**Hand-over after the visit to the camera rental house**

They rent a folding eight-rotor drone to film crews, with a new crew most weeks and little care taken in rigging or packing. They want one that survives this, and we plan to build 200 a year.

- Payload 9.1 kg, take-off mass 18.1 kg. Empty mass 6.5 kg with landing frame; the packs take the rest.
- Two six-cell packs in parallel, 22.2 V, with EC5 plugs. Packs are 165 to 240 mm long; a pair is up to 160 mm wide and 75 mm high. Hover at full mass on 2,600 W.
- Ready to fly: within 1.9 m over everything. Packed: into a round foam well 750 mm across and 420 mm deep, in one piece.
- One person rigs and packs it without tools, and may lift it fully loaded by its handle.
- Losing one motor must not cost the camera.
- Rotor shake must not reach the picture. The camera rig hangs below on its own legs; some jobs want it on top. They will fit our mount to their rigs.
- Light rain, up to 40 °C.
- Their depot swaps a bent arm in half an hour with hand tools.

Works cost should stay near $6,000, for a sale price of about $15,000. We are a machining and moulding shop. We have no carbon laminate and no means of making it, and the price leaves no room for buying it in.

# The design

## What the aircraft must carry

Full mass weighs 18.1 × 9.81 = 178 N, so each rotor holds 22 N in hover. I design for 41 N a rotor: 8 × 41 / 178 = 1.84 times the weight. With one rotor dead and its opposite throttled back, six still give 246 N.

The other loads are 90 N of payload on a mount and 178 N on the handle.

## Eight rotors that fit a 750 mm well

| Choice | Option | Result |
|---|---|---|
| Rotors | Four coaxial pairs, 770 mm propellers at the 1.9 m limit | More disc area, but the lower discs turn beside the camera's view. At equal tip speed they shake at about 44 Hz, too near the mount's 29 Hz in flight |
| | **Flat ring of eight** | Discs above the booms, about 74 Hz in hover |
| Propeller | 20 inch | Ring radius about 690; folds to about 760 mm: too big |
| | **18 inch** | Ring radius 632; 1,721 mm open, about 680 mm folded |
| Fold | Up or down | 566 or 655 mm high, against 420 |
| | **Flat, 130° about vertical pins** | 413 mm high, set by the handle |
| Decks | Aluminium, 2.5 mm | About 0.3 kg heavier for the lower deck alone |
| | **Phenolic laminate, 2.5 mm** | Light, cheap, needs no mould |

Neighbouring discs clear each other by about 21 mm.

All booms fold the same way, and each crosses the next arm. An S-bend lifts the tube 45 mm. It ends 172 mm from the hinge, just before the crossing at 177 mm, and leaves 45 − 15 − 22.5 = 7.5 mm over the deck. A rubber retainer holds the boom there.

## Boom and latch

The boom is 30 × 1 mm aluminium tube. At the sleeve's mouth it bears 41 N × 329 mm = 13.5 N·m, or 22 MPa on the ground root. The hinge ears take 41 × 373 = 15.3 N·m as a couple 27 mm apart, 560 N each way.

With a vertical pin, lift doesn't try to fold the boom. Only motor torque and the rotor's lean do: 1.4 + 0.8 = 2.2 N·m. An over-centre link pulls the sleeve onto two shimmed stops. At 750 N on a 21 mm arm it holds 15.8 N·m. The pull passes 1.1 mm inside the lever's pin, so load keeps it shut. Opening takes about 750 × 1.1 / 42 = 20 N at the tab, plus friction. There is no second catch. A snag could thus fold a boom in flight, and that safeguard is missed: each lever needs a sprung catch with its own release, for which room has to be found in the block.

## Rotor drive

The propeller needs an estimated 0.9 N·m at 41 N and 0.49 N·m in hover. A 384 rpm/V outrunner gives 0.7 N·m continuously and 1.4 peak, so it drives directly, without a reducer. Two 695 bearings carry the shaft; a clip passes the thrust to the lower one.

Each motor leans 3° about its boom, alternately. In hover this adds 22.2 × sin 3° × 0.632 = 0.73 N·m of yaw per rotor to the 0.49 of drag torque.

At 6,300 rpm a blade pulls 850 N on its M3 bolt: 60 MPa in double shear. An aluminium sleeve spreads it in the nylon root. Blades swing on PTFE washers and fold back along the boom.

## Keeping shake from the camera

A soft mount under the camera alone would need a second one for cameras on top. Instead, four ties pass through the hub and join the upper and lower mount plates, so camera and packs ride together on thirty polyurethane O-rings. At an estimated 135 N/mm, 12 kg gives 17 Hz with the airframe held still. In flight, against 6 kg of free airframe, it is √(135,000 × (1/12 + 1/6)) / 2π = 29 Hz, under half of the rotors' 74 Hz. The ties have nearly 3 mm of room in the decks.

The rings are soft in pull. On the ground or by the handle, the airframe therefore settles on four rubber stops, 1.5 mm away.

Each mount plate has a 30 mm plug. A cam lever closes a slit collar on it, a key pin sets the heading, and a sprung catch holds if the lever opens.

In a full-thrust climb an arm of the lower plate bears 41 N × 63 mm / 30 mm³ = 86 MPa. Lifted by the handle, the battery tray bears about 145 MPa beside its long window. Both are 7075.

## Pieces for 200 aircraft, 1,600 arms

| Pieces | Material | Process and what it asks |
|---|---|---|
| Decks, panels (the pack plugs' one is 7075), pod covers | Phenolic laminate | Routed; inside corners at least 2.2 mm |
| Mount plates, tray, gear plate | 7075 | Laser-cut, countersunk in a jig |
| Hinge blocks, sleeves, pods, release sockets, uprights | 6061 | Milled; pin holes reamed in line |
| Latch levers, links, catches | 7075 | Milled from flat bar |
| Motor bases, bells | 6061 | Turned, then windows milled |
| Booms | 6061 tube | Bent soft, hardened to T6, root ground to 29.9 |
| Handle grip, landing rails | Phenolic laminate tube | Sawn to length, bonded |
| Hub spars, camera bracket | 5052 | Laser-cut, bent, clinch nuts |
| Hinge and lever pins, motor shafts | 420 stainless | Turned, hardened, ground |
| Blades, hub walls, combs, battery stops | PA6-GF30 | Injection moulded with draft |
| Retainers, phase seals | EPDM | Pressed in two-part moulds |
| Positioning case, saddle | PA12 | Powder printed, one of each |

One boom and one pod serve both rotor hands: a choice of rivet hole sets the lean. Stators, magnet rings, bearings, cam levers, connectors, radios and O-rings are bought.

## Leads through a folding joint

Each boom takes two power leads and a signal lead past the hinge on a 10.4 mm radius, three diameters of the heavy lead. Folding winds on 10.4 × 2.27 = 24 mm, which two loose turns in the tube supply. The power pair is twisted to weaken its field at the compass. Each boom has a 60 A fuse. The two EC5 plugs carry 240 A continuously.

## Building it and swapping an arm

Motors and pods are built first, then latches, booms and hinge blocks. Boards, arms, walls and spars go on the lower deck; the upper deck closes it. The mounts, tray and landing frame follow, and the propellers go on last.

To swap an arm, take off the panel beside it, pull one plug, remove the rubber retainer, undo the block's eight screws and slide the arm out. On the arm with the positioning unit, free that unit's lead as well.

## Check against the brief

- **Payload 9.1 kg, take-off 18.1 kg:** met on thrust. Hover takes 0.49 of the motors' continuous 0.7 N·m, and short bursts reach 1.84 times the weight.
- **Empty mass 6.5 kg:** missed. I estimate 7.5 kg, to be weighed, because laminate and aluminium replace carbon. At full payload that leaves 1.5 kg for packs, not 2.5. I know no cheap cure without carbon, and the latch catches and larger landing frame still to come add mass: would the buyer accept 1.5 / 2.5 = 60 % of the flying time at best, or at least 1 kg less camera?
- **Hover on 2,600 W:** to be tested. The shafts need about 1.8 kW, so motors and drives must reach 70 %.
- **1.9 m open:** met, 1,721 mm.
- **750 × 420 mm well:** met, about 680 × 413 mm as drawn; the larger landing frame must keep within the well too.
- **Packs:** met. Stops slide from 165 to 240 mm; there is 187 mm between the uprights and 124 mm between the pads and the handle's ends.
- **No tools, one person:** tools met, one person missed. Folding, clamping and strapping need only hands. So does moving the battery stops for another pack length, with packs and tray off. Lock nuts there would need a hex key and a spanner, so thumb nuts on spring washers hold the stops from below, and ribs in each stop keep the screws' hexagon heads from turning. The landing frame is only 205 mm wide, so booms must be folded a third at a time in opposite pairs, or the aircraft tips. The frame must grow both ways until no order of folding tips it; its size has to be worked out, and it adds mass. Folding by thirds stays, because each boom needs its neighbour's room; a label on the upper deck, over the pack plugs, shows the crew.
- **Lift by the handle:** met on strength, 145 MPa at the tray; 290 if one upright takes all, against about 500 yield. Met on grip: under the bar the tallest packs leave 133.5 − 8 − 75 = 50.5 mm for fingers. Uprights 40 mm shorter would leave only 10.5.
- **One motor lost:** thrust met for short bursts, 246 N against 178. Staying up is not shown: it takes 178 / 6 = 29.7 N a rotor, an estimated 0.65 N·m against 0.7 continuous, and balancing yaw takes more. Each rotor's share must be worked out, then motor heat and control tested.
- **Steady picture:** to be tested.
- **Camera below:** met on strength, 86 MPa in the lower plate against about 500 yield. The crew's rig still lacks a release socket: the two drawn belong to the tray and the landing frame, so I must add a third to the kit.
- **Camera on top:** missed for now. The upper plug takes it, but the packs then need a second landing frame that holds them, which I must add to the kit. The handle comes off with the tray, so that frame needs hand-holds too.
- **Rain, 40 °C:** to be tested. Pods have seals and drains; the motors are open. The upper deck's slots let water into the hub too, where only a coating guards the boards.
- **Careless crews:** missed while a snag can open a latch; the sprung catches must cure that. Knocks in packing and wear of hinges and latches are to be tested.
- **Half-hour arm swap:** to be tested.
- **Works cost:** not costed; pieces, bought parts and hours must be priced against the $6,000 before release. Laminate decks, eight like arms and moulded blades serve it.

The model that follows doesn't yet have the latch levers' catches, the larger landing frame, the socket for the crew's rig or the second frame that holds the packs. I won't release it before all of them are in.

design.py (build123d, millimetres) builds the pieces and their assembly, and ends with product, the parts list, where each made piece names the folder of its shop programs. Its other words: bodies: what moves as one, the first standing still; joins: how the copies of a body hold; joints: a tree, each at 0 in the pose drawn; flexible: thin and springy; stops: copies that meet at the end of a range; loops: pins that close a linkage; springs: their two ends; cables: drawn only; order: each copy with the way it comes from, and how far; show: about six seconds of the product at work; set: formed after fitting; yearly: how many are made in a year; spec: the ratings, loads, sizes and flows of such a product; aside: pushed off its place meanwhile; drives: what moves each axis; tools: tool points with their payload; balances: it walks, flies, swims or balances. Part 1 of 4:

FILE: design.py
"""Folding eight-rotor cinema drone: a two-deck hub, eight latched S-booms with canted outrunners, and a quick release above and below."""
import math

from build123d import *


# ---- Layout
ARMS = 8
AZIMUTHS = [22.5 + 45 * k for k in range(ARMS)]  # the nose lies between two booms
HUB_Z = 162  # height of the boom roots
HINGE_R = 259
ROTOR_R = 632
RISE = 45
CANT = 3  # each motor leans about its boom, the way that helps yaw
FOLD = 130
GPS_ARM = 7

# ---- Screw holes and fits
M3, M3_CORE, M3_CLEAR, M3_SINK = 3, 2.5, 3.4, 6.72
M4, M4_CLEAR, M4_WASHER = 4, 4.5, (9, 4.3, 0.8)
M2, M2_CORE = 2, 1.6
TAP_RUNOUT = 2
PILOT = 2.3  # for 2.9 tapping screws
PIN, PIN_RUN, PIN_PRESS = 3, 3.05, 2.98
INSERT, CLINCH = (4, 4), (4.2, 0.9, 6.3, 1.5)  # M3 inserts: hole, length. M3 clinch nuts: hole, shank, body, height
BOND = 0.1  # glue gap on a diameter
ROUTED_R = 2.2  # inside corners of routed plates
LEAD_IN = 0.3
DRAFT = math.tan(math.radians(1))

# ---- Hub
DECK_T, HUB_IN = 2.5, 40
DECK_LOW, DECK_TOP = HUB_Z - HUB_IN / 2 - DECK_T, HUB_Z + HUB_IN / 2 + DECK_T
APOTHEM, ARM_W, ARM_END = 153, 34, 266
ARM_SLOT = (171, 22, 7)  # 8 more than its centre's radius, length, width
LOUVRES = [(125, 76), (111, 56)]  # distance from the centre, length
LOUVRE_W = 6
SIDE_SLOT = (130, 28, 20, 10)  # x, y, length, width
LOWER_WINDOW = (125, 76, 20)  # distance from the centre, length, width
BLOCK_DRAIN = (227, 1, 36, 10)  # a slot in the lower deck drains each hinge block, but for the one with the grommet: radius, y, length, width
SHELF = [(74, -223, 6), (38, -188, 4), (28, -188, ROUTED_R), (28, -156, 3)]
SHELF_SLOT = (52, -176, 34, 6)
POSTS = [(x, y) for x in (-52, 52) for y in (-52, 52)]
HATCH, HATCH_HOLE = 114, 92  # the flight controller comes out through it once the mounts are unpinned and lifted off
STATUS_LAMP, SIGHT_HOLE = (0, 33), 8  # a light pipe brings the controller's lamp up through the hatch, on which its head is glued
LIGHT_PIPE = (11, 3, 17)  # its head's diameter and height, and its stem, which ends 3 above the floating board
FOLD_LABEL, FOLD_LABEL_AT = (60, 12, 0.2), (0, 135)  # on the upper deck, over the pack plugs
SPAR_FROM, SPAR_TO, SPAR_T, SPAR_R = 92, 194.5, 1, 1  # a channel in each arm is the shear web from the hinge block to the isolators
SPAR_LIP, SPAR_BACK = -5, 7  # from the arm's line
SPAR_SCREWS, SPAR_WINDOWS, SPAR_WINDOW = [(97, 0), (189, 0)], [(150, 0), (177, 0)], 20
BOOM_PLUG, BOOM_PLUG_AT, BOOM_PLUG_SCREWS = (22, 8), (116, -5), [(-14.5, 0), (14.5, 0)]  # in the spar's web, a finger's reach behind the access panel
BOOM_PLUG_Z = (-4, 2, 9, 19)  # the socket's back, floor and mouth, and the plug's back
BOARD_POSTS = [(x, y) for x in (-24, 24) for y in (-24, 24)]
WALL_INSET, WALL_T, WALL_FACE_T = 0.5, 2, 3.5
WALL_H = HUB_IN - 0.2  # the hinge blocks set the decks' distance
WALL_LUG = (7, 12, 4)  # depth of its screw behind the face, width, thickness
PANEL_T, PANEL_TIP, PANEL_SHOULDER, PANEL_H = 1.5, 43, 27, 33
PANEL_SCREWS = [(-34, 0), (34, 0)]
WINDOW = (54, 26)
PORT, PORT_AT = (15, 7), (21, 0)  # an oval way for the crew's leads, shut by a rubber bung
PLUG, PLUG_AT = (20, 10, 24), [(-12, 0), (12, 0)]  # EC5 housings in the rear panel
PLUG_EARS, PLUG_EAR_T = [(0, -9), (0, 9)], 4  # behind the panel, so that unplugging presses them on it
# The two rear diagonal panels carry the aerials, clear of the hub's metal, and the sockets for the crew's video transmitter and for USB
RECEIVER_SMA, TELEMETRY_SMA, VIDEO_AT, SERVICE_AT = (18, 0), (2, 0), (0, 0), (-18, 0)
SMA_D, SMA_PITCH, SMA_HOLE = 6.35, 0.706, 6.5  # SMA, 1/4-36
SMA_JACK, SMA_NUT = (9, 11, 10), (8, 2)  # flange, length before and behind the panel's back; across flats, thickness
M8_THREAD, M8_PITCH, M8_HOLE, M8_JACK, M8_NUT = 10, 0.75, 10.2, (13, 8, 10), (12, 2.5)  # M8 circular connectors to IEC 61076-2-104
WHIP_D, WHIP_SEAT, WHIP_OUT, WHIP_SLANT = 8, 5, 20, 45  # the receiver's two lean apart
RECEIVER_WHIP, TELEMETRY_WHIP = 60, 85  # half a wave at 2.4 GHz, and a quarter at 900 MHz
RETAINER_SCREWS = [(178, 0), (216, 4)]  # the first goes into the spar, the second into the hinge block
RETAINER_BASE = (173, 241, 14, 2.5)  # from, to, width, thickness
RETAINER_SEAT = HUB_IN / 2 + DECK_T + RETAINER_BASE[3] - 0.3  # its screws' heads squeeze the rubber
RETAINER_FIN = [(2, 183, 212.5, 13), (6, 184.2, 211.5, 11.6), (10, 185, 207.8, 10.2), (15, 186, 204.6, 8.5), (20.5, 188, 202.6, 6)]  # z, from, to, width
RETAINER_LUMP = [(2, 221, 240, 13), (6, 223.5, 238.5, 12.4), (10, 227, 234, 11)]  # the boom presses it down by 2.5 on its way in

# ---- Hinge and latch: x from the hinge pin, y from the boom's line, z from its root
HINGE, HINGE_PIN, HINGE_RUN = (0, -11.5), 4, 4.05
LEVER_PIN, LEVER_RUN, BLOCK_PRESS = 5, 5.05, 0.02  # the block is reamed so much under both pins
PIN_L = HUB_IN - 0.6  # both pins end below the block's faces, clear of the decks
LINK_AT, LEVER_AT, CRANK_AT = (4, 10), (-20, 8.8), (-41, 5.7)  # the pull passes 1.1 inside the lever's pin
LEVER_SWING, DEAD_CENTRE = 172, 0.15  # the lever's whole swing; how far the boom is strained past open at dead centre
LINK_SHORT = 0.08  # takes up the pins' play
BLOCK_BACK, BLOCK_ROOT, BLOCK_BAY, BLOCK_END = -63, -57, -54, 5
BLOCK_GAP, BLOCK_BOSS_H, BLOCK_R = 33.6, 9, 3.2
WEB = (-1, 2)
WEB_WINDOW = (-29, 17, 26)  # x, length, height
POST, POST_FROM, POST_TO = (-2.5, 3.5), -18, -8.5  # the web's thick end
LEVER_WAY = 15  # across the post, for the open lever
# The sleeve's ears stop on the heads of two screws that are tightened on shims, and so can't run in. With 0.15 more shim than at touch, link and pins give 0.26:
# the link pulls 750 N (16 N m about the hinge, against 2.2 from the rotor), and the lever opens with 30 N.
ADJUSTERS, ADJUSTER_THREAD, ADJUSTER_SHIM = [(0.5, -13.8), (0.5, 13.8)], 5.8, (5, 3.1, 1)  # drawn at touch
FLANGE_WINDOWS = [(-31, -7.5, 40, 10), (-39, 11, 26, 6.5)]  # x, y, length, width
LEAD_WAY = (-7.5, 0, 11, 15)  # y, z, width, height
ROOT_SCREWS, TIP_SCREWS = [(-58.5, -9), (-58.5, 9)], [(-6, -5), (-6, 9)]
ROOT_THREAD, ROOT_HOLLOW = 6.4, 6  # a hole between the screws lightens each boss
RETAINER_THREAD = (RETAINER_SCREWS[1][0] - HINGE_R, RETAINER_SCREWS[1][1])
BUSH_OD, BUSH_L, BUSH_FLANGE, BUSH_T = 5.5, 4, 9.5, 0.75
SLEEVE_W, SLEEVE_BACK, SLEEVE_END, EAR_R, EAR_GAP = 32, 8.9, 44, 4.5, 22.4
SOCKET_FLOOR, SLEEVE_WAY, SLEEVE_BORE = 11, 22, 30.15
SLEEVE_RIVET_X = 16.5  # a rivet from below keeps the S-bend upright while the bond cures, and backs it up
FACET, FACET_FROM, TAPER_FROM, TAPER_D = 9.4, 20.4, 32, 34.8
LINK_H, LINK_GAP, LINK_EYE, LINK_BACK, LINK_BRIDGE, LINK_BOW = 22, 13.4, 3.5, 17, -8, 5.2
LEVER_H, LEVER_EYE, LEVER_FACE = 13, 4.5, 16
LEVER_KNEE, LEVER_TAIL, LEVER_FLARE, LEVER_TAB = -45, 18, 52, 2.8  # the tab: its root, length, angle and thickness; a finger hooks behind it
LEVER_RECESS = (-33.5, 21, 8.5, 2)  # x, length, height, depth
LEVER_DIMPLES, LEVER_DIMPLE = [(-35, 0), (-29, 0)], (3, 0.8)
GUIDE_R, GUIDE_WALL, GUIDE_FOOT, GUIDE_ARC = 8.6, 2, 2, (-40, 145)  # the leads bend round it at three diameters' radius
GUIDE_H, GUIDE_PLAY = EAR_GAP - 0.6, 0.1
ANCHOR_L, ANCHOR_W, ANCHOR_T, ANCHOR_CORNER, ANCHOR_CURL = 14, 10, 0.5, 1.5, 270
ANCHOR_HOLES, ANCHOR_HOLE = [(-10.5, -2.4), (-10.5, 2.4)], 3

BOOM_D = 30
BOOM_WALL = 1
ROOT_D, ROOT_L = 29.9, SLEEVE_END - SOCKET_FLOOR + 1  # sized after bending, for an even glue line of 0.12 in the sleeve
BEND_R, BEND, BEND_FROM = 80, 30, 310
BEND_RUN = (RISE - 2 * BEND_R * (1 - math.cos(math.radians(BEND)))) / math.sin(math.radians(BEND))
BEND_TO = BEND_FROM + 2 * BEND_R * math.sin(math.radians(BEND)) + BEND_RUN * math.cos(math.radians(BEND))
RIVET_D, RIVET_HOLE = 2.4, 2.5  # a blind rivet clocks each end of the tube

# ---- Pod: x from the motor's axis, z from the motor's seat
POD_D, POD_H, POD_EDGE = 62, 16.5, 0.8
POD_WALL, POD_FLOOR = 1.5, 2.3
TUBE_Z = -13.5
CLAMP_W, CLAMP_FROM, CLAMP_TO, TUBE_END = 32.5, -87, -36, -38
CLAMP_FACET, CLAMP_FACET_TO = 9.5, -46
CLAMP_BORE = BOOM_D + 0.15  # takes the largest drawn tube right to its floor
POD_RIVET_X = {1: -54, -1: -66}  # by the rotor's hand: the tube's hole at each lies at that hand's cant, and the other pair drains it
CLAMP_SCREWS = [(-82, 19.5), (-59.5, 19.5)]
LUG_R, LUG_TOP, LUG_LOW, RAIL_Y = 3.5, -10, -18.5, 19
SLIT_W, SLIT_SAW, SLIT_TO = 1, 40, (-56, 33)  # the slit runs out in the saw's radius
SLIT_STOP = (-47, 3)  # x and diameter of the hole at its end
POD_WAY = (-9, 12)  # z, diameter
POD_BOSSES, BOSS_R, BOSS_Z = [(0, -24), (0, 24)], 4, -3.9
CLIP_HOLE = 11
PHASE_X, PHASE_PITCH, PHASE_PLUG, PHASE_MOUTH = 17, 7, (20, 5.5), 1.6  # the drive board's socket rises through the floor to the stator's plug
PHASE_SLOT, SEAL_WALL, SEAL_LEAD = (PHASE_PLUG[0] + 2, PHASE_PLUG[1] + 2), 1.25, 0.8  # a rubber collar on the socket is squeezed by a fifth in the slot
PHASE_KEY = PHASE_PLUG[0] + 0.1  # one window of the base is so narrow: it clocks the stator by its plug while the bond cures, and guides the socket to it
JOINT_RELIEF = (8, 1)  # in the floor, over the supply leads' soldered ends
GAP_PAD, GAP_PAD_X = (10, 40, 2), 7.8  # behind the bridge, squeezed by a fifth against the floor
COVER_T, LAMP_X, LAMP_HOLE = 1.5, 16, (25, 33)
DOME_ROWS = [(0, 16, 14.3, 19), (4, 17, 12.6, 16), (8, 18.8, 9.2, 11), (10.2, 20.3, 5.2, 6)]  # depth, x, half length, half width
DOME_WALL = 1.2
COVER_DRAINS, DOME_DRAIN = [(-9, -26), (-9, 26)], 2  # at the low side for either cant, and in the dome's crown

# ---- Motor
MOTOR_SCREWS = [(12.5 * math.cos(math.radians(a)), 12.5 * math.sin(math.radians(a))) for a in (45, 135, 225, 315)]
FIN_D, FIN_ROOT, FIN_T, FIN_TOPS = 54, 47, 1.3, (2.8, 5.9, 9)
BASE_HUB, BASE_VENT, SPOKE_W = 19, 49, 6
STEM_D, STEM_TOP, STEM_LIP = 16, 28.5, 1
BEARING_D, BEARING_ID, BEARING_W, RACE_IN, RACE_OUT = 13, 5, 4, 7.6, 11  # ball bearing 695
STATOR_D, STATOR_Z, STATOR_H, TEETH = 47, 12, 13, 18
TOOTH_W, YOKE_R, TIP_R = 2.8, 12.8, 22.3  # each tooth runs from the yoke to its tip
CORE_WINDOWS = (6, 10, 2.4, 38)  # lighten the core inside its yoke: number, radius, width, degrees
COIL = (13, 22, (4.3, 5.7), 2.5)  # from, to, width at either end, overhang
RING_D, RING_Z, RING_TOP = 55, 9.5, 26
RING_IN, MAGNET_IN, MAGNETS = 52.4, 47.8, 24
BELL_UNDER, BELL_TOP, BELL_HUB, BELL_IN, BELL_SPOKE = 30, 34, 24, 49, 5
BELL_OUTSIDE = [((RING_IN - BOND) / 2, 24.6), ((RING_IN - BOND) / 2, RING_TOP), (RING_D / 2, RING_TOP), (RING_D / 2, 27.3), (26, 28.8), (BELL_HUB / 2, BELL_TOP)]
BELL_INSIDE = [(BELL_IN / 2, 24.6), (BELL_IN / 2, 26.5), (22, 28.3), (BELL_HUB / 2, BELL_UNDER)]
SHAFT_END, SHAFT_TOP, SHAFT_HEAD, SHAFT_PRESS = -2, 42.3, 7.95, 5.02
JOURNAL_D = BEARING_ID - 0.004  # the upper limit of g6, a push fit on which the wave washer can move the upper inner ring
CLIP_GROOVE, CLIP_T = 4, 0.7  # for a DIN 6799 clip
LOW_BEARING_Z = 0.2  # sunk, so that the pod's floor never presses it
WAVE_WASHER = (7.5, 5.2, 0.2, 1.3)  # outside, bore, sheet, working height; 1.8 free, it takes up 0.3 either way and preloads both bearings
WAVE_TURNS, HALF_WAVES, WAVE_GAP = 4, 5, 0.02  # half waves a turn; the crests are drawn just apart

# ---- Propeller
PROP_R, PIVOT_R, ROOT_R, ROOT_T, BLADE_FOLD = 228.5, 31, 10, 4.5, 106
PLATE_END, PLATE_HALF, PLATE_FLAT, LOW_PLATE_T, TOP_PLATE_T, WASHER_T = 6, 12.6, 7, 4, 3, 0.5
BLADE_Z = BELL_TOP + LOW_PLATE_T + WASHER_T + ROOT_T / 2
TOP_PLATE_Z = BLADE_Z + ROOT_T / 2 + WASHER_T
PROP_PILOT, PROP_SCREWS = 8, [(0, -7.5), (0, 7.5)]
PIVOTS, PIVOT_HOLE = [(PIVOT_R, 0), (-PIVOT_R, 0)], 3.2
BLADE_HOLE, BLADE_WASHER = 8.2, 12
BLADE_SLEEVE = (BLADE_HOLE - 0.2, M3 + 0.1, ROOT_T - 0.3)  # spreads the blade's pull of 850 N; shorter than the root, which the nut nips
BUMPERS, BUMPER_PIN = [(17, 0), (-17, 0)], (3.1, 4.8)
# radius, leading edge y and z, trailing edge y and z, thickness, thickness of the edges, camber
BLADE_ROWS = [(40, ROOT_R, 0, -ROOT_R, 0, ROOT_T, ROOT_T, 0), (48, 10.5, 0.5, -10.6, -0.7, 4.1, 2.8, 0.2), (58, 11.7, 1.6, -13.5, -2.8, 3.6, 1.3, 0.8), (72, 13.5, 2.5, -20, -5.2, 3.2, 0.9, 1.6),
              (90, 15.2, 2.7, -23.7, -6.1, 3, 0.8, 2.1), (110, 16.1, 2.5, -23.5, -5.8, 2.8, 0.8, 2.2), (130, 16.5, 2, -22, -4.8, 2.6, 0.8, 2.1), (150, 16.2, 1.6, -19.3, -4, 2.4, 0.8, 2),
              (170, 15.5, 1.2, -16, -3.2, 2.1, 0.8, 1.8), (188, 14.8, 1, -13.3, -2.6, 1.9, 0.8, 1.6), (204, 13.6, 0.8, -10.9, -2, 1.6, 0.8, 1.3), (215, 11.5, 0.6, -9.2, -1.6, 1.4, 0.8, 1),
              (222.5, 7.8, 0.3, -8.1, -1.4, 1.2, 0.8, 0.7), (PROP_R, -1, -0.6, -7.2, -1.3, 1, 0.8, 0.2)]
CONING = math.tan(math.radians(1))

# ---- Isolators and mount plates
PLATE_T, MOUNT_T = 3, 2.5  # the plates below the hub, and those above it
CARTRIDGE_R, CARTRIDGE_AT, CARTRIDGE_H = 103, range(0, 360, 60), 21.5
RING_BORE, RING_CORD, RINGS, RING_PITCH = 12, 3, 5, 5
COMB_L, COMB_BASE, COMB_W, COMB_FIN, COMB_TOP, COMB_CRADLE = 40, 17.5, 15, 1.8, 8.9, 4.4
COMB_PIN = (2.5, RINGS * RING_PITCH, 4)  # a shoulder screw: diameter, shoulder, thread
COMB_HOLE, COMB_LUG = COMB_PIN[0] + 0.1, 2.6  # it slips through five fins, and screws into the sixth, which is so much thicker
COMB_SEAT = (COMB_FIN - 0.1 - COMB_PIN[1]) / 2
COMB_FLOOR = (CARTRIDGE_H - RING_BORE) / 2 - RING_CORD
COMB_PIN_Z = COMB_FLOOR + RING_CORD + COMB_PIN[0] / 2
COMB_SCREWS, COMB_BOSS = [(17, 5.5), (-17, -5.5)], (5.8, 7.5)
MOUNT_Z = DECK_TOP + CARTRIDGE_H
MOUNT_TOP = MOUNT_Z + MOUNT_T
MOUNT_QUARTER = [(125, 16), (107, 16), (107, 32), (65, 79), (75, 103), (58, 114), (48, 107), (43, 117)]
MOUNT_WINDOWS = [[(30, -9), (76, -9), (76, 9), (30, 9)], [(6, 29), (38, 29), (6, 48)], [(50, 29), (92, 29), (76, 48), (19, 48)], [(5, 66), (30, 66), (36, 93), (5, 93)]]
# Four ties pass through the hub without touching it and join both mount plates, so that camera and packs ride together on the thirty rings.
# Pulled, they give 37 N/mm: on the ground or by the handle the airframe settles on four rubber stops on the lower plate.
TIES = [(x, y) for x in (-62, 62) for y in (-67, 67)]
TIE_L, TIE_FLATS, TIE_THREAD, TIE_HOLE = 70, 7, 12, 14  # 3 of travel every way
LOW_MOUNT_Z = MOUNT_Z - TIE_L - PLATE_T
LOW_MOUNT_HUB, LOW_MOUNT_ARM = 56, 20
BUMP_STOP, BUMP_STOPS = (8, 2), [(0.7 * x, 0.7 * y) for x, y in TIES]

# ---- Quick releases: a plug on each mount plate, a socket on the tray and on the landing frame
RELEASE_H = 42
RELEASE_SCREWS = [(19 * math.cos(math.radians(a)), 19 * math.sin(math.radians(a))) for a in (45, 135, 225, 315)]
PLUG_D, PLUG_FLANGE, PLUG_FLANGE_T, PLUG_H, PLUG_BORE = 30, 46, 5.5, 29.5, (24, 26)
STUD_D, STUD_GROOVE, STUD_TOP = 16, (11, 32.2, 35.5), 40
SOCKET_D, SOCKET_BODY, SOCKET_H, COLLAR_D, COLLAR_FROM, COLLAR_CUT = 48, 21, 32, 38, 22.5, -4
SOCKET_THREAD, SOCKET_PLAY, SOCKET_SLIT = 6.4, 0.06, 2
SOCKET_POCKET = (16.5, 19, 8.5, 10)  # one on each side of the catch lightens the body: y, length, width, depth
KEY_PIN, KEY_Z, KEY_FROM = (4, 8), 12.5, 10.8  # stands out of the plug into a notch in the collar: it sets the heading and takes the torque
KEY_PRESS, KEY_NOTCH = KEY_PIN[0] - 0.02, (KEY_PIN[0] + 0.1, 5)
EAR_HALF, EAR_END, CAM_Y, CAM_Z, CAM_R = 8, -29, -24, 27.25, 6
# The lock nut is run up until the collar nips the plug with the lever half shut. The last 0.17 of lift then pulls 1.7 kN, for 35 N at the lever.
CAM_THROW, CAM_PAST = 1, 10  # eccentricity, and degrees past its high point when shut; the collar is drawn unstrained
CATCH_W, CATCH_H, CATCH_LIP, CATCH_TRAVEL, CATCH_PLAY, CATCH_EYE = 21, 9.5, 3, 2.9, 0.2, 16.8  # catches by 2.5, and lets go with 0.4 to spare
CATCH_BACK, CATCH_SHOULDER, BUTTON_W, BUTTON_END = -10, 14, 11, 28
SPRING_D, SPRING_WIRE, SPRING_FREE, SPRING_SEAT, SPRING_Z = 5, 0.5, 15, -21, 3

# ---- Battery tray and handle
TRAY_Z = MOUNT_TOP + RELEASE_H
TRAY_TOP = TRAY_Z + MOUNT_T
TRAY_QUARTER = [(104, 24), (32, 24, 8), (24, 66, 8), (43, 72), (43, 120)]
TRAY_SLOT, TRAY_WINDOW, HEAD_WINDOW = (10, 51, 40, 9), (58, 56, 11), (18, 94, 24, 34)
STOP_W, STOP_DEEP, STOP_T, STOP_H = 84, 15, 2.5, 22.5
STOP_SCREWS = [(-36, 9), (0, 9), (36, 9)]
STOP_SCREW = (5.5, 2, 12)  # across flats, height of the head, length
THUMB_NUT, THUMB_WASHER = (12, 6, 2.5, 7.5), (7, 3.2, 0.8)  # the nut's knurl, collar, height of the knurl, whole height
STOP_LOBE, STOP_CHEEKS, STOP_LEDGE = ((3, 41), (7, 36)), (3.7, 18, 32.3, 39.7), 7.5  # the packs' ends lie on the cheeks, which also keep the screws' heads from turning
STOP_TRAVEL, STOP_OUT = 38, 4  # the tray's stops slide in slots, so far in all and outward, and close on packs from 240 down to 165 long
TRAY_STOP_Y, MOUNT_STOP_Y = 119, 101
PAD_W, PAD_T, PAD_R, LONG_PAD, SHORT_PAD = 10, 8, 1, 160, 60
TRAY_PAD_Y, LONG_PAD_Y, SHORT_PAD_AT = 14, 57, (58, 19)
HANDLE_X, GRIP_Z, GRIP_D, GRIP_WALL = 102.5, 146, 25, 1.5  # leaves 50 for fingers over the tallest packs
UPRIGHT_T, UPRIGHT_W, FERRULE_D, FERRULE_L, FERRULE_FLOOR = 9, 28, 28, 24, 3
UPRIGHT_WINDOW = (78, 100, 20)  # z, height, width
UPRIGHT_SCREWS, UPRIGHT_THREAD = [(4.5, -9), (4.5, 9)], 8.5
STRAP_LUG, STRAP_X, STRAP_Z = (6, 10), 105, 19
STRAP_T, STRAP_W, STRAP_END, STRAP_HOLES, STRAP_HOLE = 3, 6.5, 14, (105, 95, 85, 75), 4.2
STRAP_WASHER = (12, 4.3, 1)

# ---- Landing frame
GEAR_TOP = LOW_MOUNT_Z - RELEASE_H
GEAR_UNDER = GEAR_TOP - PLATE_T
GEAR_QUARTER = [(62, 30, 30), (83, 84), (83, 98), (56, 98), (24, 58, 40)]
GEAR_WINDOWS = [[(0, 26), (21, 45), (-21, 45)], [(31, -17), (52, -28), (52, 28), (31, 17)], [(27, 30), (34, 27), (62, 68), (63, 80)]]
STRUT_Y, STRUT_T, STRUT_W, STRUT_FOOT, STRUT_TOP_X = 92, 9, 9, (56, 7), 78
STRUT_SCREWS = [(61, 0), (71, 0)]
RAIL_X, RAIL_Z, RAIL_D, RAIL_WALL, RAIL_L, RAIL_EYE = 92, 10.5, 16, 1, 212, 20
BAR_AT, BAR_W = (89, 24.5), 7.5
CAP_L, CAP_END, CAP_BORE = 12, 3, 15.6

# ---- Positioning unit, in the hinge's frame
SADDLE_X, SADDLE_L, SADDLE_WALL, SADDLE_PAD, SADDLE_Z = 24.5, 8, 3, 2, 14
SADDLE_LUG = (6.5, -22.5)  # half width, height of its screw
GPS_PLATE_T, GPS_FROM, GPS_TO, GPS_LOW, GPS_TOP, GPS_DEEP, GPS_WALL = 3, 78, 130, -21, 53, 9.5, 2
GPS_SCREWS = [(x, z) for x in (GPS_FROM + 3.5, GPS_TO - 3.5) for z in (-9, 32)]
GPS_EARS, GPS_EAR = [(GPS_FROM - 4, z) for z in (-10.5, 10.5)], (7, 2)  # width, thickness
GPS_TRUSS = [[(36, 11), (62, 11), (42, 0)], [(36, -11), (68, 5), (69, -11)]]
GPS_HUMP = (116, 22, 6)  # x, length, twice its height
AERIAL_X, AERIAL_D, AERIAL_H = 94, 17, 43
GPS_MODULE = (36, 56, 7)
GPS_RECESS = (100, 12, 12, 0.5)  # in the lid: x, z, side, depth
GPS_EXIT, GPS_LOOP, GPS_TIE = (-36, LEAD_WAY[0]), -26, 58  # its lead leaves through the lower deck and hangs free under the hinge as far as a tie on the bracket, so that folding can't nip it

# ---- Pilot's camera
NOSE_PLATE, NOSE_T = (78, -155, -189), 2
NOSE_SCREWS = [(x, y) for x in (-34, 34) for y in (-162, -176)]
BRACKET_SCREWS = [(x, -181) for x in (-8, 0, 8)]
BRACKET_T, BRACKET_W, BRACKET_Y, BRACKET_R = 2, 26, -170, 2
CAMERA, CAMERA_Z, LENS, CAMERA_SCREWS, CAMERA_WAY = (30, 18, 30), 158, (14, 12), (-8, 8), 6
CAMERA_RIBS, CAMERA_RIB = (4, 9), (22, 1.5, 2)  # from its back; width, height, thickness
NOSE_WAY = (0, CAMERA_Z - HUB_Z)  # for the camera's lead

# ---- Boards, with all their sizes
BOARD_T, POWER_T, BOARD_HOLE, LEAD_HOLE, PACK_HOLE = 1.6, 2.4, 3.2, 3, 4.8
DRIVE_D, POWER_D, CONTROL_D = 58, 136, 84
DRIVE_HOLE = 3.5  # the drive board finds its place by the motor's plug before its posts are tightened
POD_POST, POD_STUD, LOW_POST = 11, 5, 8
DAMPER_D, DAMPER_H, DAMPER_STUD, DAMPER_THREAD = 9, 12, 6, 5  # the flight controller floats on four, at 25 Hz
POWER_Z = DECK_LOW + DECK_T + LOW_POST
CONTROL_Z = POWER_Z + POWER_T + DAMPER_H
DRIVE_PADS = [(-21, 8), (-21, -8), (-23, 0)]  # plus, minus, signal
PHASE_PADS = [(PHASE_X, n * PHASE_PITCH) for n in (-1, 0, 1)]
POWER_PADS = [(61, 0), (61, -7.5)]  # plus and minus, in each arm's frame
PACK_PLUS, PACK_SLOT, PACK_MINUS = (0, 46), 7, [(-24, 38), (24, 38)]  # both plus leads share a slot, and lie inboard on their plugs
SOCKET_R, GPS_PLUG, SERVICE_PLUG = 38, (29, 0), (-29, 0)  # on the flight controller
SUPPLY_PLUG, CAMERA_PLUG, VIDEO_PLUG = (0, -54), (0, -63), (-31, 13)  # on the power board
BOOM_LEAD, SIGNAL_LEAD, PACK_LEAD = 3.4, 2, 6.5
SLACK = (436, 10, 62)  # start, radius and pitch of two loose turns of the leads in the tube, which give the 24 that folding winds on the guide
TWIST, TWIST_R = 35, BOOM_LEAD / 2 + 0.05  # plus and minus are twisted all along the tube, so that their fields cancel at the compass
LANE = 2.7  # of the two heavy leads, either side of the boom's line
RADIO, RADIO_X = (25, 46, 13), 88


def turned(point, angle):
    c, s = math.cos(math.radians(angle)), math.sin(math.radians(angle))
    return (point[0] * c - point[1] * s, point[0] * s + point[1] * c)


def in_arms(points, x=0):
    return [turned((x + p[0], p[1]), a) for a in AZIMUTHS for p in points]


def whole(quarter):
    """An outline that is the same left and right, front and back, from its first quarter."""
    half = quarter + [(-p[0], *p[1:]) for p in quarter[::-1]]
    return half + [(-p[0], -p[1], *p[2:]) for p in half]


def mirrored(points):
    """A window and its mirror images."""
    images = [[(sx * x, sy * y) for x, y in points] for sx in (1, -1) for sy in (1, -1)]
    return list({frozenset(image): image for image in images}.values())


def outline(points, radius=0):
    """A polygon with round corners; a third number is that corner's own radius."""
    if sum(a[0] * b[1] - a[1] * b[0] for a, b in zip(points, points[1:] + points[:1])) < 0:
        points = points[::-1]
    corners, path = [Vector(p[0], p[1]) for p in points], []
    for k, (p, here) in enumerate(zip(points, corners)):
        r = p[2] if len(p) > 2 else radius
        back, ahead = ((corners[(k + step) % len(points)] - here).normalized() for step in (-1, 1))
        half = math.radians(back.get_angle(ahead)) / 2
        path.append([here + back * r / math.tan(half), here + (back + ahead).normalized() * (r / math.sin(half) - r), here + ahead * r / math.tan(half)] if r else [here])
    edges = []
    for corner, following in zip(path, path[1:] + path[:1]):
        if len(corner) > 1:
            edges.append(Edge.make_three_point_arc(*corner))
        if (following[0] - corner[-1]).length > 1e-6:
            edges.append(Edge.make_line(corner[-1], following[0]))
    return Face(Wire(edges))


def lathe(profile):
    """Revolves (radius, z) points about z."""
    revolve(Plane.XZ * outline(profile), Axis.Z)


def holes(points, d, depth, plane=Plane.XY):
    """Holes from a plane down into the piece."""
    with Locations(*[plane * Pos(*p) for p in points]):
        Cylinder(d / 2, depth, align=HANGING, mode=Mode.SUBTRACT)


def sunk(points, depth, plane):
    holes(points, M3_CLEAR, depth, plane)
    with Locations(*[plane * Pos(*p) for p in points]):
        Cone(M3_CLEAR / 2, M3_SINK / 2, (M3_SINK - M3_CLEAR) / 2, align=HANGING, mode=Mode.SUBTRACT)


def tapped(points, thread, plane):
    holes(points, M3, thread, plane)
    holes(points, M3_CORE, thread + TAP_RUNOUT, plane)


def bore(at, d, depth, plane):
    """A hole with a lead-in at its mouth."""
    holes([at], d, depth, plane)
    with Locations(plane * Pos(*at)):
        Cone(d / 2, d / 2 + LEAD_IN, LEAD_IN, align=HANGING, mode=Mode.SUBTRACT)


def keyed(width, height):
    """A plug's section, which fits one way only."""
    x, y, cut = width / 2, height / 2, height / 3
    return outline([(-x, -y), (x - cut, -y), (x, cut - y), (x, y - cut), (x - cut, y), (-x, y)], 0.5)


def top(z):
    return Plane.XY.offset(z)


def under(z):
    """The plane at z, looking up into the piece; its y runs backward."""
    return Plane((0, 0, z), (1, 0, 0), (0, 0, -1))


def flipped(points):
    return [(x, -y) for x, y in points]


def facet(start, end, y, z, size):
    """A 45 degree facet along an edge, which runs out in the cone of its cutter at x = start; size < 0 for a lower edge."""
    with BuildPart(mode=Mode.PRIVATE) as cutter:
        with BuildSketch(Plane.YZ.offset(start)):
            add(outline([(y, z - size), (y + 1.1 * size, z + 0.1 * size), (y - 1.1 * size, z + 0.1 * size)]))
        extrude(amount=end - start)
        with Locations(Pos(start, y, z - size) * Rot(0 if size > 0 else 180, 0, 0) * Rot(0, 0, 90)):
            Cone(0, 1.1 * abs(size), 1.1 * abs(size), align=STANDING)
    return cutter.part


STANDING, HANGING = (Align.CENTER, Align.CENTER, Align.MIN), (Align.CENTER, Align.CENTER, Align.MAX)
BAYS = [a + 22.5 for a in AZIMUTHS]
WALL_R = APOTHEM - WALL_INSET
BAY_SCREWS = [turned((WALL_R - WALL_LUG[0], 0), a) for a in BAYS]
DECK_SCREWS = in_arms(ROOT_SCREWS + TIP_SCREWS, HINGE_R) + in_arms(SPAR_SCREWS) + BAY_SCREWS
LOW_COMB_SCREWS = [turned((CARTRIDGE_R + x, y), a) for a in CARTRIDGE_AT for x, y in COMB_SCREWS]
TOP_COMB_SCREWS = [turned((CARTRIDGE_R + x, -y), a) for a in CARTRIDGE_AT for x, y in COMB_SCREWS]
TRAY_STOP_SCREWS = [turned((x, y - TRAY_STOP_Y), a) for a in (0, 180) for x, y in STOP_SCREWS]
MOUNT_STOP_SCREWS = [turned((x, y + MOUNT_STOP_Y), a) for a in (0, 180) for x, y in STOP_SCREWS]
HANDLE_SCREWS = [turned((x - HANDLE_X, y), a) for a in (0, 180) for x, y in UPRIGHT_SCREWS]
GEAR_SCREWS = [(sx * x, sy * STRUT_Y) for sx in (1, -1) for sy in (1, -1) for x, _ in STRUT_SCREWS]


# ======== Hub. Decks, panels


def arm_root(apothem, half):
    """Where the side of an arm meets the flat of a bay."""
    return (apothem - half * math.sin(math.pi / ARMS)) / math.cos(math.pi / ARMS)


def star(nose=()):
    root, half, points = arm_root(APOTHEM, ARM_W / 2), ARM_W / 2, []
    for a in AZIMUTHS:
        corners = [(*turned((x, y), a), r) for x, y, r in ((root, -half, 12), (ARM_END, -half, 4), (ARM_END, half, 4), (root, half, 12))]
        if nose and a == 247.5:
            corners[3:] = [(*turned((235, half), a), 6), *[(-x, y, r) for x, y, r in nose[1:]]]
        if nose and a == 292.5:
            corners[:1] = [*nose[:0:-1], (*turned((235, -half), a), 6)]
        points += corners
    return outline(points)


def make_upper_deck():
    with BuildPart() as deck:
        with BuildSketch():
            add(star(SHELF))
            Circle(HATCH_HOLE / 2, mode=Mode.SUBTRACT)
            with Locations(*TIES):
                Circle(TIE_HOLE / 2, mode=Mode.SUBTRACT)
            with PolarLocations(ARM_SLOT[0] - 8, ARMS, AZIMUTHS[0]):
                SlotOverall(*ARM_SLOT[1:], mode=Mode.SUBTRACT)
            for a in (45, 90, 135, 225, 270, 315):
                for distance, length in LOUVRES:
                    shift = 0 if a % 90 == 0 else 12 * (1 if a % 180 > 90 else -1)  # clear of the cartridges
                    with Locations(Rot(0, 0, a) * Pos(distance, shift)):
                        SlotOverall(length - 1.5 * abs(shift), LOUVRE_W, 90, mode=Mode.SUBTRACT)
            with GridLocations(2 * SIDE_SLOT[0], 2 * SIDE_SLOT[1], 2, 2):
                RectangleRounded(SIDE_SLOT[3], SIDE_SLOT[2], 3, mode=Mode.SUBTRACT)
            for side in (1, -1):
                with Locations((side * SHELF_SLOT[0], SHELF_SLOT[1])):
                    SlotOverall(*SHELF_SLOT[2:], -side * 67.5, mode=Mode.SUBTRACT)
        extrude(amount=DECK_T)
        sunk(DECK_SCREWS, DECK_T, top(DECK_T))
        holes(POSTS + LOW_COMB_SCREWS + in_arms(RETAINER_SCREWS) + NOSE_SCREWS, M3_CLEAR, DECK_T, top(DECK_T))
    return deck.part


def make_hatch():
    with BuildPart() as hatch:
        with BuildSketch():
            RectangleRounded(HATCH, HATCH, 5)
            with Locations(STATUS_LAMP):
                Circle(SIGHT_HOLE / 2, mode=Mode.SUBTRACT)
        extrude(amount=PANEL_T)
        holes(POSTS, M3_CLEAR, PANEL_T, top(PANEL_T))
    return hatch.part


def make_lower_deck():
    """Drawn with its countersunk underside up."""
    with BuildPart() as deck:
        with BuildSketch():
            add(star())
            with PolarLocations(LOWER_WINDOW[0], ARMS):
                SlotOverall(*LOWER_WINDOW[1:], 90, mode=Mode.SUBTRACT)
            with Locations(*TIES):
                Circle(TIE_HOLE / 2, mode=Mode.SUBTRACT)
            with Locations(*[Rot(0, 0, -a) * Pos(BLOCK_DRAIN[0], -BLOCK_DRAIN[1]) for a in AZIMUTHS if a != AZIMUTHS[GPS_ARM]]):
                SlotOverall(*BLOCK_DRAIN[2:], mode=Mode.SUBTRACT)
            with Locations(*flipped(in_arms([GPS_EXIT], HINGE_R)[GPS_ARM:GPS_ARM + 1])):
                Circle(CAMERA_WAY / 2, mode=Mode.SUBTRACT)
        extrude(amount=DECK_T)
        sunk(flipped(DECK_SCREWS) + BOARD_POSTS + POSTS, DECK_T, top(DECK_T))
    return deck.part


SPAR_NUTS = SPAR_SCREWS + RETAINER_SCREWS[:1]  # in the upper flange; the lower has the first two
SOCKET_SCREWS = [(BOOM_PLUG_AT[0] + x, BOOM_PLUG_AT[1]) for x, _ in BOOM_PLUG_SCREWS]
SOCKET_CUT, SOCKET_CORNER = (BOOM_PLUG[0] + 0.4, BOOM_PLUG[1] + 0.4), 0.5


def make_hub_spar():
    """x from the hub's centre."""
    half, t, web = HUB_IN / 2, SPAR_T, Plane.XZ.offset(SPAR_T - SPAR_BACK)
    with BuildPart() as spar:
        with BuildSketch(Plane.YZ.offset(SPAR_FROM)):
            add(outline([(SPAR_LIP, -half), (SPAR_BACK, -half, SPAR_R + t), (SPAR_BACK, half, SPAR_R + t), (SPAR_LIP, half),
                         (SPAR_LIP, half - t), (SPAR_BACK - t, half - t, SPAR_R), (SPAR_BACK - t, t - half, SPAR_R), (SPAR_LIP, t - half)]))
        extrude(amount=SPAR_TO - SPAR_FROM)
        with BuildSketch(web):
            with Locations(BOOM_PLUG_AT):
                RectangleRounded(*SOCKET_CUT, SOCKET_CORNER)
        extrude(amount=-t, mode=Mode.SUBTRACT)
        holes(SPAR_WINDOWS, SPAR_WINDOW, t, web)
        holes(SOCKET_SCREWS, M3_CLEAR, t, web)
        holes(SPAR_NUTS, CLINCH[0], t, top(half))
        holes(SPAR_SCREWS, CLINCH[0], t, under(-half))
    return spar.part


def wall_line(behind, thickness, radius, reach=HINGE_R + BLOCK_ROOT):
    """One face of a hub wall in plan, from wing tip to wing tip; x runs outward from the bay's flat."""
    half = ARM_W / 2 - WALL_INSET - thickness
    corner, tip = (turned((x, -half), 22.5) for x in (arm_root(WALL_R - behind, half), reach))
    return [(tip[0] - WALL_R, -tip[1]), (-behind, -corner[1], radius), (-behind, corner[1], radius), (tip[0] - WALL_R, tip[1])]


def panel_outline(more=0):
    tip, shoulder, half = PANEL_TIP + 1.4 * more, PANEL_SHOULDER + 0.4 * more, PANEL_H / 2 + more
    return outline([(tip, 0), (shoulder, half), (-shoulder, half), (-tip, 0), (-shoulder, -half), (shoulder, -half)], 4 + more)


def hub_wall_blank():
    screw_x, lug_w, lug_t = WALL_LUG
    half, reach, back = WALL_H / 2, 50, -WALL_FACE_T
    with BuildPart() as wall:
        with BuildSketch():
            add(outline(wall_line(0, 0, 10) + wall_line(WALL_FACE_T, WALL_T, 9)[::-1]))
        extrude(amount=half, both=True)
        with BuildSketch(Plane.XZ):  # half a degree of draft on both edges
            add(outline([(back, half), (reach, half - 0.55 * DRAFT * (reach - back)), (reach, 0.55 * DRAFT * (reach - back) - half), (back, -half)]))
        extrude(amount=80, both=True, mode=Mode.INTERSECT)
        with BuildSketch(Plane.YZ.offset(-PANEL_T)):
            add(panel_outline(0.3))
        extrude(amount=8, mode=Mode.SUBTRACT)
        with BuildSketch(Plane.YZ):
            RectangleRounded(*WINDOW, 5)
        extrude(amount=2 * back, mode=Mode.SUBTRACT)
        with BuildSketch(Plane.YZ.offset(back)):
            with Locations((0, half - lug_t / 2), (0, lug_t / 2 - half)):
                Rectangle(lug_w, lug_t)
            with Locations(*PANEL_SCREWS):
                Circle(2.9)
        extrude(amount=-screw_x - 0.5, taper=0.6)
        holes(PANEL_SCREWS, PILOT, 12, Plane.YZ)
    return wall.part


def make_hub_wall():
    with BuildPart() as wall:
        add(hub_wall_blank())
        holes([(-WALL_LUG[0], 0)], INSERT[0], HUB_IN, top(HUB_IN / 2))
    return wall.part


def make_access_panel():
    with BuildPart() as panel:
        with BuildSketch():
            add(panel_outline())
            with Locations(PORT_AT):
                SlotOverall(*PORT, 90, mode=Mode.SUBTRACT)
        extrude(amount=PANEL_T)
        holes(PANEL_SCREWS, M3_CLEAR, PANEL_T, top(PANEL_T))
    return panel.part


PLUG_SCREWS = [(x + dx, y + dy) for x, y in PLUG_AT for dx, dy in PLUG_EARS]


def make_plug_panel():
    """Of aluminium, for the pull of the plugs."""
    with BuildPart() as panel:
        with BuildSketch():
            add(panel_outline())
            with Locations(*PLUG_AT):
                RectangleRounded(PLUG[0] + 0.4, PLUG[1] + 0.4, 4, mode=Mode.SUBTRACT)
        extrude(amount=PANEL_T)
        holes(PANEL_SCREWS + PLUG_SCREWS, M3_CLEAR, PANEL_T, top(PANEL_T))
    return panel.part


def make_nose_panel():
    with BuildPart() as panel:
        add(make_access_panel())
        holes([NOSE_WAY], CAMERA_WAY, PANEL_T, top(PANEL_T))
    return panel.part


RIGHT_SMAS = [(-RECEIVER_SMA[0], RECEIVER_SMA[1]), TELEMETRY_SMA]


def make_aerial_panel():
    with BuildPart() as panel:
        add(make_access_panel())
        holes(RIGHT_SMAS, SMA_HOLE, PANEL_T, top(PANEL_T))
    return panel.part


def make_service_panel():
    with BuildPart() as panel:
        extrude(panel_outline(), PANEL_T)
        for points, d in ((PANEL_SCREWS, M3_CLEAR), ([RECEIVER_SMA], SMA_HOLE), ([VIDEO_AT, SERVICE_AT], M8_HOLE)):
            holes(points, d, PANEL_T, top(PANEL_T))
    return panel.part


def make_boom_retainer():
    """x from the hub's centre. The folded boom rides over the lump, which then presses it against the fin."""
    start, end, width, thickness = RETAINER_BASE
    with BuildPart() as retainer:
        with BuildSketch():
            with Locations(((start + end) / 2, 0)):
                RectangleRounded(end - start, width, 4)
        extrude(amount=thickness)
        for rows in (RETAINER_FIN, RETAINER_LUMP):
            for z, x0, x1, w in rows:
                with BuildSketch(top(z)):
                    with Locations(((x0 + x1) / 2, 0)):
                        RectangleRounded(x1 - x0, w, 2.8)
            loft()
        holes(RETAINER_SCREWS, M3_CLEAR, thickness, top(thickness))
    return retainer.part


# ======== Hinge and latch


BLOCK_PINS = [(HINGE, HINGE_PIN), (LEVER_AT, LEVER_PIN)]

def make_hinge_block():
    half, side, tongue = HUB_IN / 2, ARM_W / 2, ARM_W / 2 - WALL_INSET - WALL_T
    with BuildPart() as block:
        with BuildSketch():
            add(outline([(BLOCK_BACK, -tongue), (BLOCK_ROOT, -tongue), (BLOCK_ROOT, -side), (BLOCK_END, -side, 3), (BLOCK_END, side, 3), (BLOCK_ROOT, side), (BLOCK_ROOT, tongue), (BLOCK_BACK, tongue)]))
        extrude(amount=half, both=True)
        for floors, end in ((POST, BLOCK_END + 10), (WEB, POST_FROM)):  # the bays for the leads and the latch
            for y, way in zip(floors, (1, -1)):
                with BuildSketch(Plane.XZ.offset(-y)):
                    with Locations(((BLOCK_BAY + end) / 2, 0)):
                        RectangleRounded(end - BLOCK_BAY, BLOCK_GAP, BLOCK_R)
                extrude(amount=way * side * 2, mode=Mode.SUBTRACT)
        with BuildSketch(Plane.XZ.offset(-WEB[1])):
            with Locations(((POST_FROM + POST_TO) / 2, 0)):
                Rectangle(POST_TO - POST_FROM + 2, LEVER_WAY)
        extrude(amount=-side, mode=Mode.SUBTRACT)
        with BuildSketch(Plane.XZ):
            with Locations((POST_TO + 10, 0)):  # room for the sleeve's ears
                Rectangle(20, BLOCK_GAP)
            with Locations((BLOCK_ROOT - 10, 0)):
                RectangleRounded(20, HUB_IN - 2 * BLOCK_BOSS_H, BLOCK_R)
        extrude(amount=side, both=True, mode=Mode.SUBTRACT)
        with BuildSketch(Plane.XZ):
            with Locations((WEB_WINDOW[0], 0)):
                RectangleRounded(*WEB_WINDOW[1:], BLOCK_R)
        extrude(amount=side, both=True, mode=Mode.SUBTRACT)
        with BuildSketch(Plane.YZ.offset(BLOCK_BACK)):
            with Locations(LEAD_WAY[:2]):
                SlotOverall(LEAD_WAY[3], LEAD_WAY[2], 90)
        extrude(amount=BLOCK_BAY - BLOCK_BACK + 1, mode=Mode.SUBTRACT)
        with BuildSketch():
            for x, y, length, width in FLANGE_WINDOWS:
                with Locations((x, y)):
                    SlotOverall(length, width)
        extrude(amount=half, both=True, mode=Mode.SUBTRACT)
        for at, pin in BLOCK_PINS:
            holes([at], pin - BLOCK_PRESS, HUB_IN, top(half))
        holes(TIP_SCREWS, M3, HUB_IN, top(half))
        holes([RETAINER_THREAD], M3, half, top(half))
        tapped(ROOT_SCREWS, ROOT_THREAD, top(half))
        tapped(ROOT_SCREWS, ROOT_THREAD, under(-half))
        holes([(ROOT_SCREWS[0][0], 0)], ROOT_HOLLOW, BLOCK_BOSS_H, top(half))
        holes([(ROOT_SCREWS[0][0], 0)], ROOT_HOLLOW, BLOCK_BOSS_H, under(-half))
        tapped(ADJUSTERS, ADJUSTER_THREAD, Plane.YZ.offset(POST_TO))
    return block.part


def make_hinge_pin(d=HINGE_PIN):
    with BuildPart() as pin:
        Cylinder(d / 2, PIN_L, align=STANDING)
        chamfer(pin.edges().filter_by(GeomType.CIRCLE), LEAD_IN)
    return pin.part


def make_lever_pin():
    return make_hinge_pin(LEVER_PIN)


def make_boom_sleeve():
    half = SLEEVE_W / 2
    with BuildPart() as sleeve:
        with BuildSketch():
            add(outline([(-EAR_R, -half, EAR_R), (SLEEVE_END, -half), (SLEEVE_END, half), (0, half, 3), (-EAR_R, 6, 3)]))
        extrude(amount=half, both=True)
        with Locations((SLEEVE_BACK - 10, 0, 0)):
            Box(20, SLEEVE_W, EAR_GAP, mode=Mode.SUBTRACT)
        for y in (half, -half):
            for way in (1, -1):
                add(facet(FACET_FROM, SLEEVE_END + 1, y, way * half, way * FACET), mode=Mode.SUBTRACT)
        with BuildSketch():
            add(outline([(TAPER_FROM, TAPER_D / 2), (SLEEVE_END, half - 0.1), (SLEEVE_END, TAPER_D)]))
        revolve(axis=Axis.X, mode=Mode.SUBTRACT)
        bore((0, 0), SLEEVE_BORE, SLEEVE_END - SOCKET_FLOOR, Plane.YZ.offset(SLEEVE_END))
        holes([(0, 0)], SLEEVE_WAY, SLEEVE_END - SLEEVE_BACK, Plane.YZ.offset(SLEEVE_END))
        holes([HINGE], BUSH_OD, SLEEVE_W, top(half))
        holes([LINK_AT], PIN_PRESS, SLEEVE_W, top(half))
        holes([(SLEEVE_RIVET_X, 0)], RIVET_HOLE, half, under(-half))
    return sleeve.part


LINK_EYES = [(LINK_AT[0] - LINK_SHORT / 2, LINK_AT[1]), (CRANK_AT[0] + LINK_SHORT / 2, CRANK_AT[1])]


def make_latch_link():
    """Bowed round the lever's pin, 0.5 clear of it. The bow bears 145 MPa shut and 175 at dead centre, and springs back from 145 N sideways on the pod."""
    (px, py), (kx, ky), eye, inside = LINK_AT, CRANK_AT, LINK_EYE, LINK_BACK - LINK_BOW
    with BuildPart() as link:
        with BuildSketch():
            add(outline([(px + eye, py - eye, eye), (px + eye, py + 2, 3), (px + 2, LINK_BACK, 3), (kx + 11, LINK_BACK, 18), (kx - eye, ky + 2, eye), (kx - eye, ky - eye, eye), (kx + 1.5, ky - eye, 3),
                         (kx + 14, inside, 20), (px - 9, inside, 8), (px - 2, py - eye, 3)]))
        extrude(amount=LINK_H / 2, both=True)
        with BuildSketch(Plane.XZ):
            with Locations((LINK_BRIDGE - 25, 0)):
                RectangleRounded(50, LINK_GAP, BLOCK_R)
        extrude(amount=-2 * LINK_BACK, mode=Mode.SUBTRACT)
        holes(LINK_EYES, PIN_RUN, LINK_H, top(LINK_H / 2))
    return link.part


def make_latch_lever():
    (qx, qy), (kx, ky), eye = LEVER_AT, CRANK_AT, LEVER_EYE
    tab = [(LEVER_KNEE + x, LEVER_FACE + y) for x, y in (turned(p, -LEVER_FLARE) for p in ((-LEVER_TAIL, 0), (-LEVER_TAIL, -LEVER_TAB), (1, -LEVER_TAB)))]
    with BuildPart() as lever:
        with BuildSketch():
            add(outline([(qx + eye, qy - eye, eye), (qx + eye, qy + 2, 3), (qx - 1.5, LEVER_FACE, 4), (LEVER_KNEE, LEVER_FACE, 4), (*tab[0], 1.3), (*tab[1], 1.3), (*tab[2], 3), (kx - 4, qy - 1, 4),
                         (kx - 4, WEB[1], 1.5), (kx + 1, WEB[1], 1.5), (kx + 8, qy, 4), (qx - 8, qy, 4), (qx - 3, qy - eye, 3)]))
        extrude(amount=LEVER_H / 2, both=True)
        with BuildSketch(Plane.XZ.offset(LEVER_RECESS[3] - LEVER_FACE)):
            with Locations((LEVER_RECESS[0], 0)):
                RectangleRounded(*LEVER_RECESS[1:3], ROUTED_R)
        extrude(amount=-2 * LEVER_RECESS[3], mode=Mode.SUBTRACT)
        holes(LEVER_DIMPLES, *LEVER_DIMPLE, Plane((0, LEVER_FACE - LEVER_RECESS[3], 0), (1, 0, 0), (0, 1, 0)))
        holes([LEVER_AT], LEVER_RUN, LEVER_H, top(LEVER_H / 2))
        holes([CRANK_AT], PIN_PRESS, LEVER_H, top(LEVER_H / 2))
    return lever.part


def make_lead_guide():
    """About the hinge pin, between the sleeve's ears. The notch in its foot takes the corner of the block's post, so it stands still."""
    x, y, middle = POST_TO - HINGE[0] + GUIDE_PLAY, POST[0] - HINGE[1] - GUIDE_PLAY, GUIDE_R - GUIDE_WALL / 2
    with BuildPart() as guide:
        with BuildSketch():
            Circle(GUIDE_R)
            with Locations((0, -GUIDE_R * math.sin(math.radians(45)))):
                Rectangle(2 * GUIDE_R, GUIDE_R, align=(Align.CENTER, Align.MAX), mode=Mode.SUBTRACT)
            add(outline([(-4, -2), (x - 3.5, y - 4, 1), (x - 3.5, y, 0.5), (x, y), (x, y + 3, 0.5), (x + 3.5, y + 3, 1), (0, 4)]))
            Circle(HINGE_PIN / 2 + GUIDE_PLAY, mode=Mode.SUBTRACT)
        extrude(amount=GUIDE_FOOT)
        for z, wall in ((GUIDE_FOOT, GUIDE_WALL - 0.02), (GUIDE_H, GUIDE_WALL - 0.35)):
            with BuildSketch(top(z)):
                SlotArc(Edge.make_circle(middle, start_angle=GUIDE_ARC[0] + 5, end_angle=GUIDE_ARC[1]), wall)
        loft()
    return guide.part


def make_lead_anchor():
    """Curled round the hinge pin. A tie through its two holes holds the leads, in their braided sheath, on the guide."""
    axis = ANCHOR_T + HINGE_RUN / 2
    with BuildPart() as anchor:
        with BuildSketch():
            Rectangle(ANCHOR_L, ANCHOR_W, align=(Align.MAX, Align.CENTER))
            fillet(vertices().group_by(Axis.X)[0], ANCHOR_CORNER)
        extrude(amount=ANCHOR_T)
        revolve(faces().sort_by(Axis.X)[-1], Axis((0, 0, axis), (0, -1, 0)), ANCHOR_CURL)
        holes(ANCHOR_HOLES, ANCHOR_HOLE, ANCHOR_T, top(ANCHOR_T))
    return anchor.part


# ======== Boom and pod


def boom_line():
    """Points of the boom's centre line as (x from the hub's centre, z, slope)."""
    s, c = math.sin(math.radians(BEND)), math.cos(math.radians(BEND))
    return [(HINGE_R + SOCKET_FLOOR, 0, 0), (BEND_FROM, 0, 0), (BEND_FROM + BEND_R * s, BEND_R * (1 - c), BEND), (BEND_TO - BEND_R * s, RISE - BEND_R * (1 - c), BEND), (BEND_TO, RISE, 0), (ROTOR_R + TUBE_END, RISE, 0)]


# The rivets' holes in the tube, as planes on its skin that look into it
BOOM_HOLES = [Plane(Pos(x, 0, z) * Rot(180 + cant, 0, 0) * Pos(0, 0, BOOM_D / 2))
              for x, z, cant in [(HINGE_R + SLEEVE_RIVET_X, 0, 0), *[(ROTOR_R + x, RISE, hand * CANT) for hand, x in POD_RIVET_X.items()]]]


def make_boom():
    a, b, c, d, e, f = (p[:2] for p in boom_line())
    with BuildPart() as boom:
        with BuildLine(Plane.XZ):
            Line(a, b)
            RadiusArc(b, c, -BEND_R)
            Line(c, d)
            RadiusArc(d, e, BEND_R)
            Line(e, f)
        with BuildSketch(Plane.YZ.offset(a[0])):
            Circle(BOOM_D / 2)
            Circle(BOOM_D / 2 - BOOM_WALL, mode=Mode.SUBTRACT)
        sweep()
        with BuildSketch(Plane.YZ.offset(a[0])):
            Circle(BOOM_D)
            Circle(ROOT_D / 2, mode=Mode.SUBTRACT)
        extrude(amount=ROOT_L, mode=Mode.SUBTRACT)
        for skin in BOOM_HOLES:
            holes([(0, 0)], RIVET_HOLE, 2 * BOOM_WALL, skin)
    return boom.part


def motor_pod_blank():
    r, half, end = POD_D / 2, CLAMP_W / 2, Plane.YZ.offset(CLAMP_FROM)
    (x0, lug_y), (x1, _) = CLAMP_SCREWS
    with BuildPart() as pod:
        with BuildSketch(end):  # the clamp: square above, round below, with a band for the lugs
            with Locations((0, TUBE_Z)):
                Circle(half)
                Rectangle(CLAMP_W, half, align=(Align.CENTER, Align.MIN))
            add(outline([(0, LUG_LOW), (lug_y + LUG_R + 3, LUG_LOW), (lug_y + LUG_R + 3, LUG_TOP), (0, LUG_TOP)]))
            fillet(vertices().sort_by_distance((half, LUG_LOW, 0))[0], 6.5)
        extrude(amount=CLAMP_TO - CLAMP_FROM)
        with BuildSketch():
            add(outline([(CLAMP_FROM, -half), (CLAMP_TO, -half), (CLAMP_TO, half), (x1 + LUG_R, half, 3.2), (x1 + LUG_R, lug_y + LUG_R, LUG_R - 0.1), (x1 - LUG_R, lug_y + LUG_R, LUG_R - 0.1), (x1 - LUG_R, RAIL_Y - 2.6, 3.1),
                         (x0 + LUG_R, RAIL_Y - 2.6, 3.1), (x0 + LUG_R, lug_y + LUG_R, LUG_R - 0.1), (CLAMP_FROM, lug_y + LUG_R, LUG_R)]))
        extrude(amount=40, both=True, mode=Mode.INTERSECT)
        for y in (half, -half):
            add(facet(CLAMP_FACET_TO, CLAMP_FROM - 1, y, TUBE_Z + half, CLAMP_FACET), mode=Mode.SUBTRACT)
        with BuildSketch(top(-POD_H)):
            Circle(r)
            with Locations((CLAMP_TO / 2, 0)):
                Rectangle(-CLAMP_TO, CLAMP_W)
            fillet(vertices().filter_by_position(Axis.X, -r, -r / 2), 6.5)
        extrude(amount=POD_H - POD_EDGE)
        with Locations((0, 0, -POD_EDGE)):
            Cone(r, r - POD_EDGE, POD_EDGE, align=STANDING)
        with Locations((0, 0, -POD_H)):
            Cylinder(r - POD_WALL, POD_H + BOSS_Z, align=STANDING, mode=Mode.SUBTRACT)
        with BuildSketch(top(BOSS_Z)):
            Circle(r - POD_WALL)
            with Locations(*[(x, math.copysign(abs(y) + 6, y)) for x, y in POD_BOSSES]):
                SlotCenterToCenter(12, 2 * BOSS_R, 90, mode=Mode.SUBTRACT)
            fillet(vertices().filter_by(lambda v: abs(v.Y) > r - 2 * POD_WALL), 3.2)
        extrude(amount=-BOSS_Z - POD_FLOOR, mode=Mode.SUBTRACT)
        with BuildSketch():
            Circle(CLIP_HOLE / 2)
            with Locations((PHASE_X, 0)):
                SlotOverall(*PHASE_SLOT, 90)
        extrude(amount=-POD_FLOOR, mode=Mode.SUBTRACT)
        sunk(MOTOR_SCREWS, POD_FLOOR, under(-POD_FLOOR))
        holes(DRIVE_PADS[:2], *JOINT_RELIEF, under(-POD_FLOOR))
        holes(POD_BOSSES, M3, -BOSS_Z)
        bore((0, -TUBE_Z), CLAMP_BORE, TUBE_END - CLAMP_FROM, Plane((CLAMP_FROM, 0, 0), (0, 1, 0), (-1, 0, 0)))
        with Locations(end * Pos(0, POD_WAY[0])):
            Cylinder(POD_WAY[1] / 2, -CLAMP_FROM - r + 4, align=STANDING, mode=Mode.SUBTRACT)
        with BuildSketch(top(TUBE_Z)):
            with Locations((SLIT_TO[0] - 25, SLIT_TO[1])):
                SlotCenterToCenter(50, SLIT_SAW)
        extrude(amount=SLIT_W / 2, both=True, mode=Mode.SUBTRACT)
        holes(CLAMP_SCREWS, M3_CLEAR, LUG_TOP - TUBE_Z, top(LUG_TOP))
        holes(CLAMP_SCREWS, M3, half, top(TUBE_Z))
        holes([(x, 0) for x in POD_RIVET_X.values()], RIVET_HOLE, half, under(TUBE_Z - half))
    return pod.part


def make_motor_pod():
    with BuildPart() as pod:
        add(motor_pod_blank())
        holes([(SLIT_STOP[0], TUBE_Z)], SLIT_STOP[1], CLAMP_W / 2, Plane.XZ)
    return pod.part
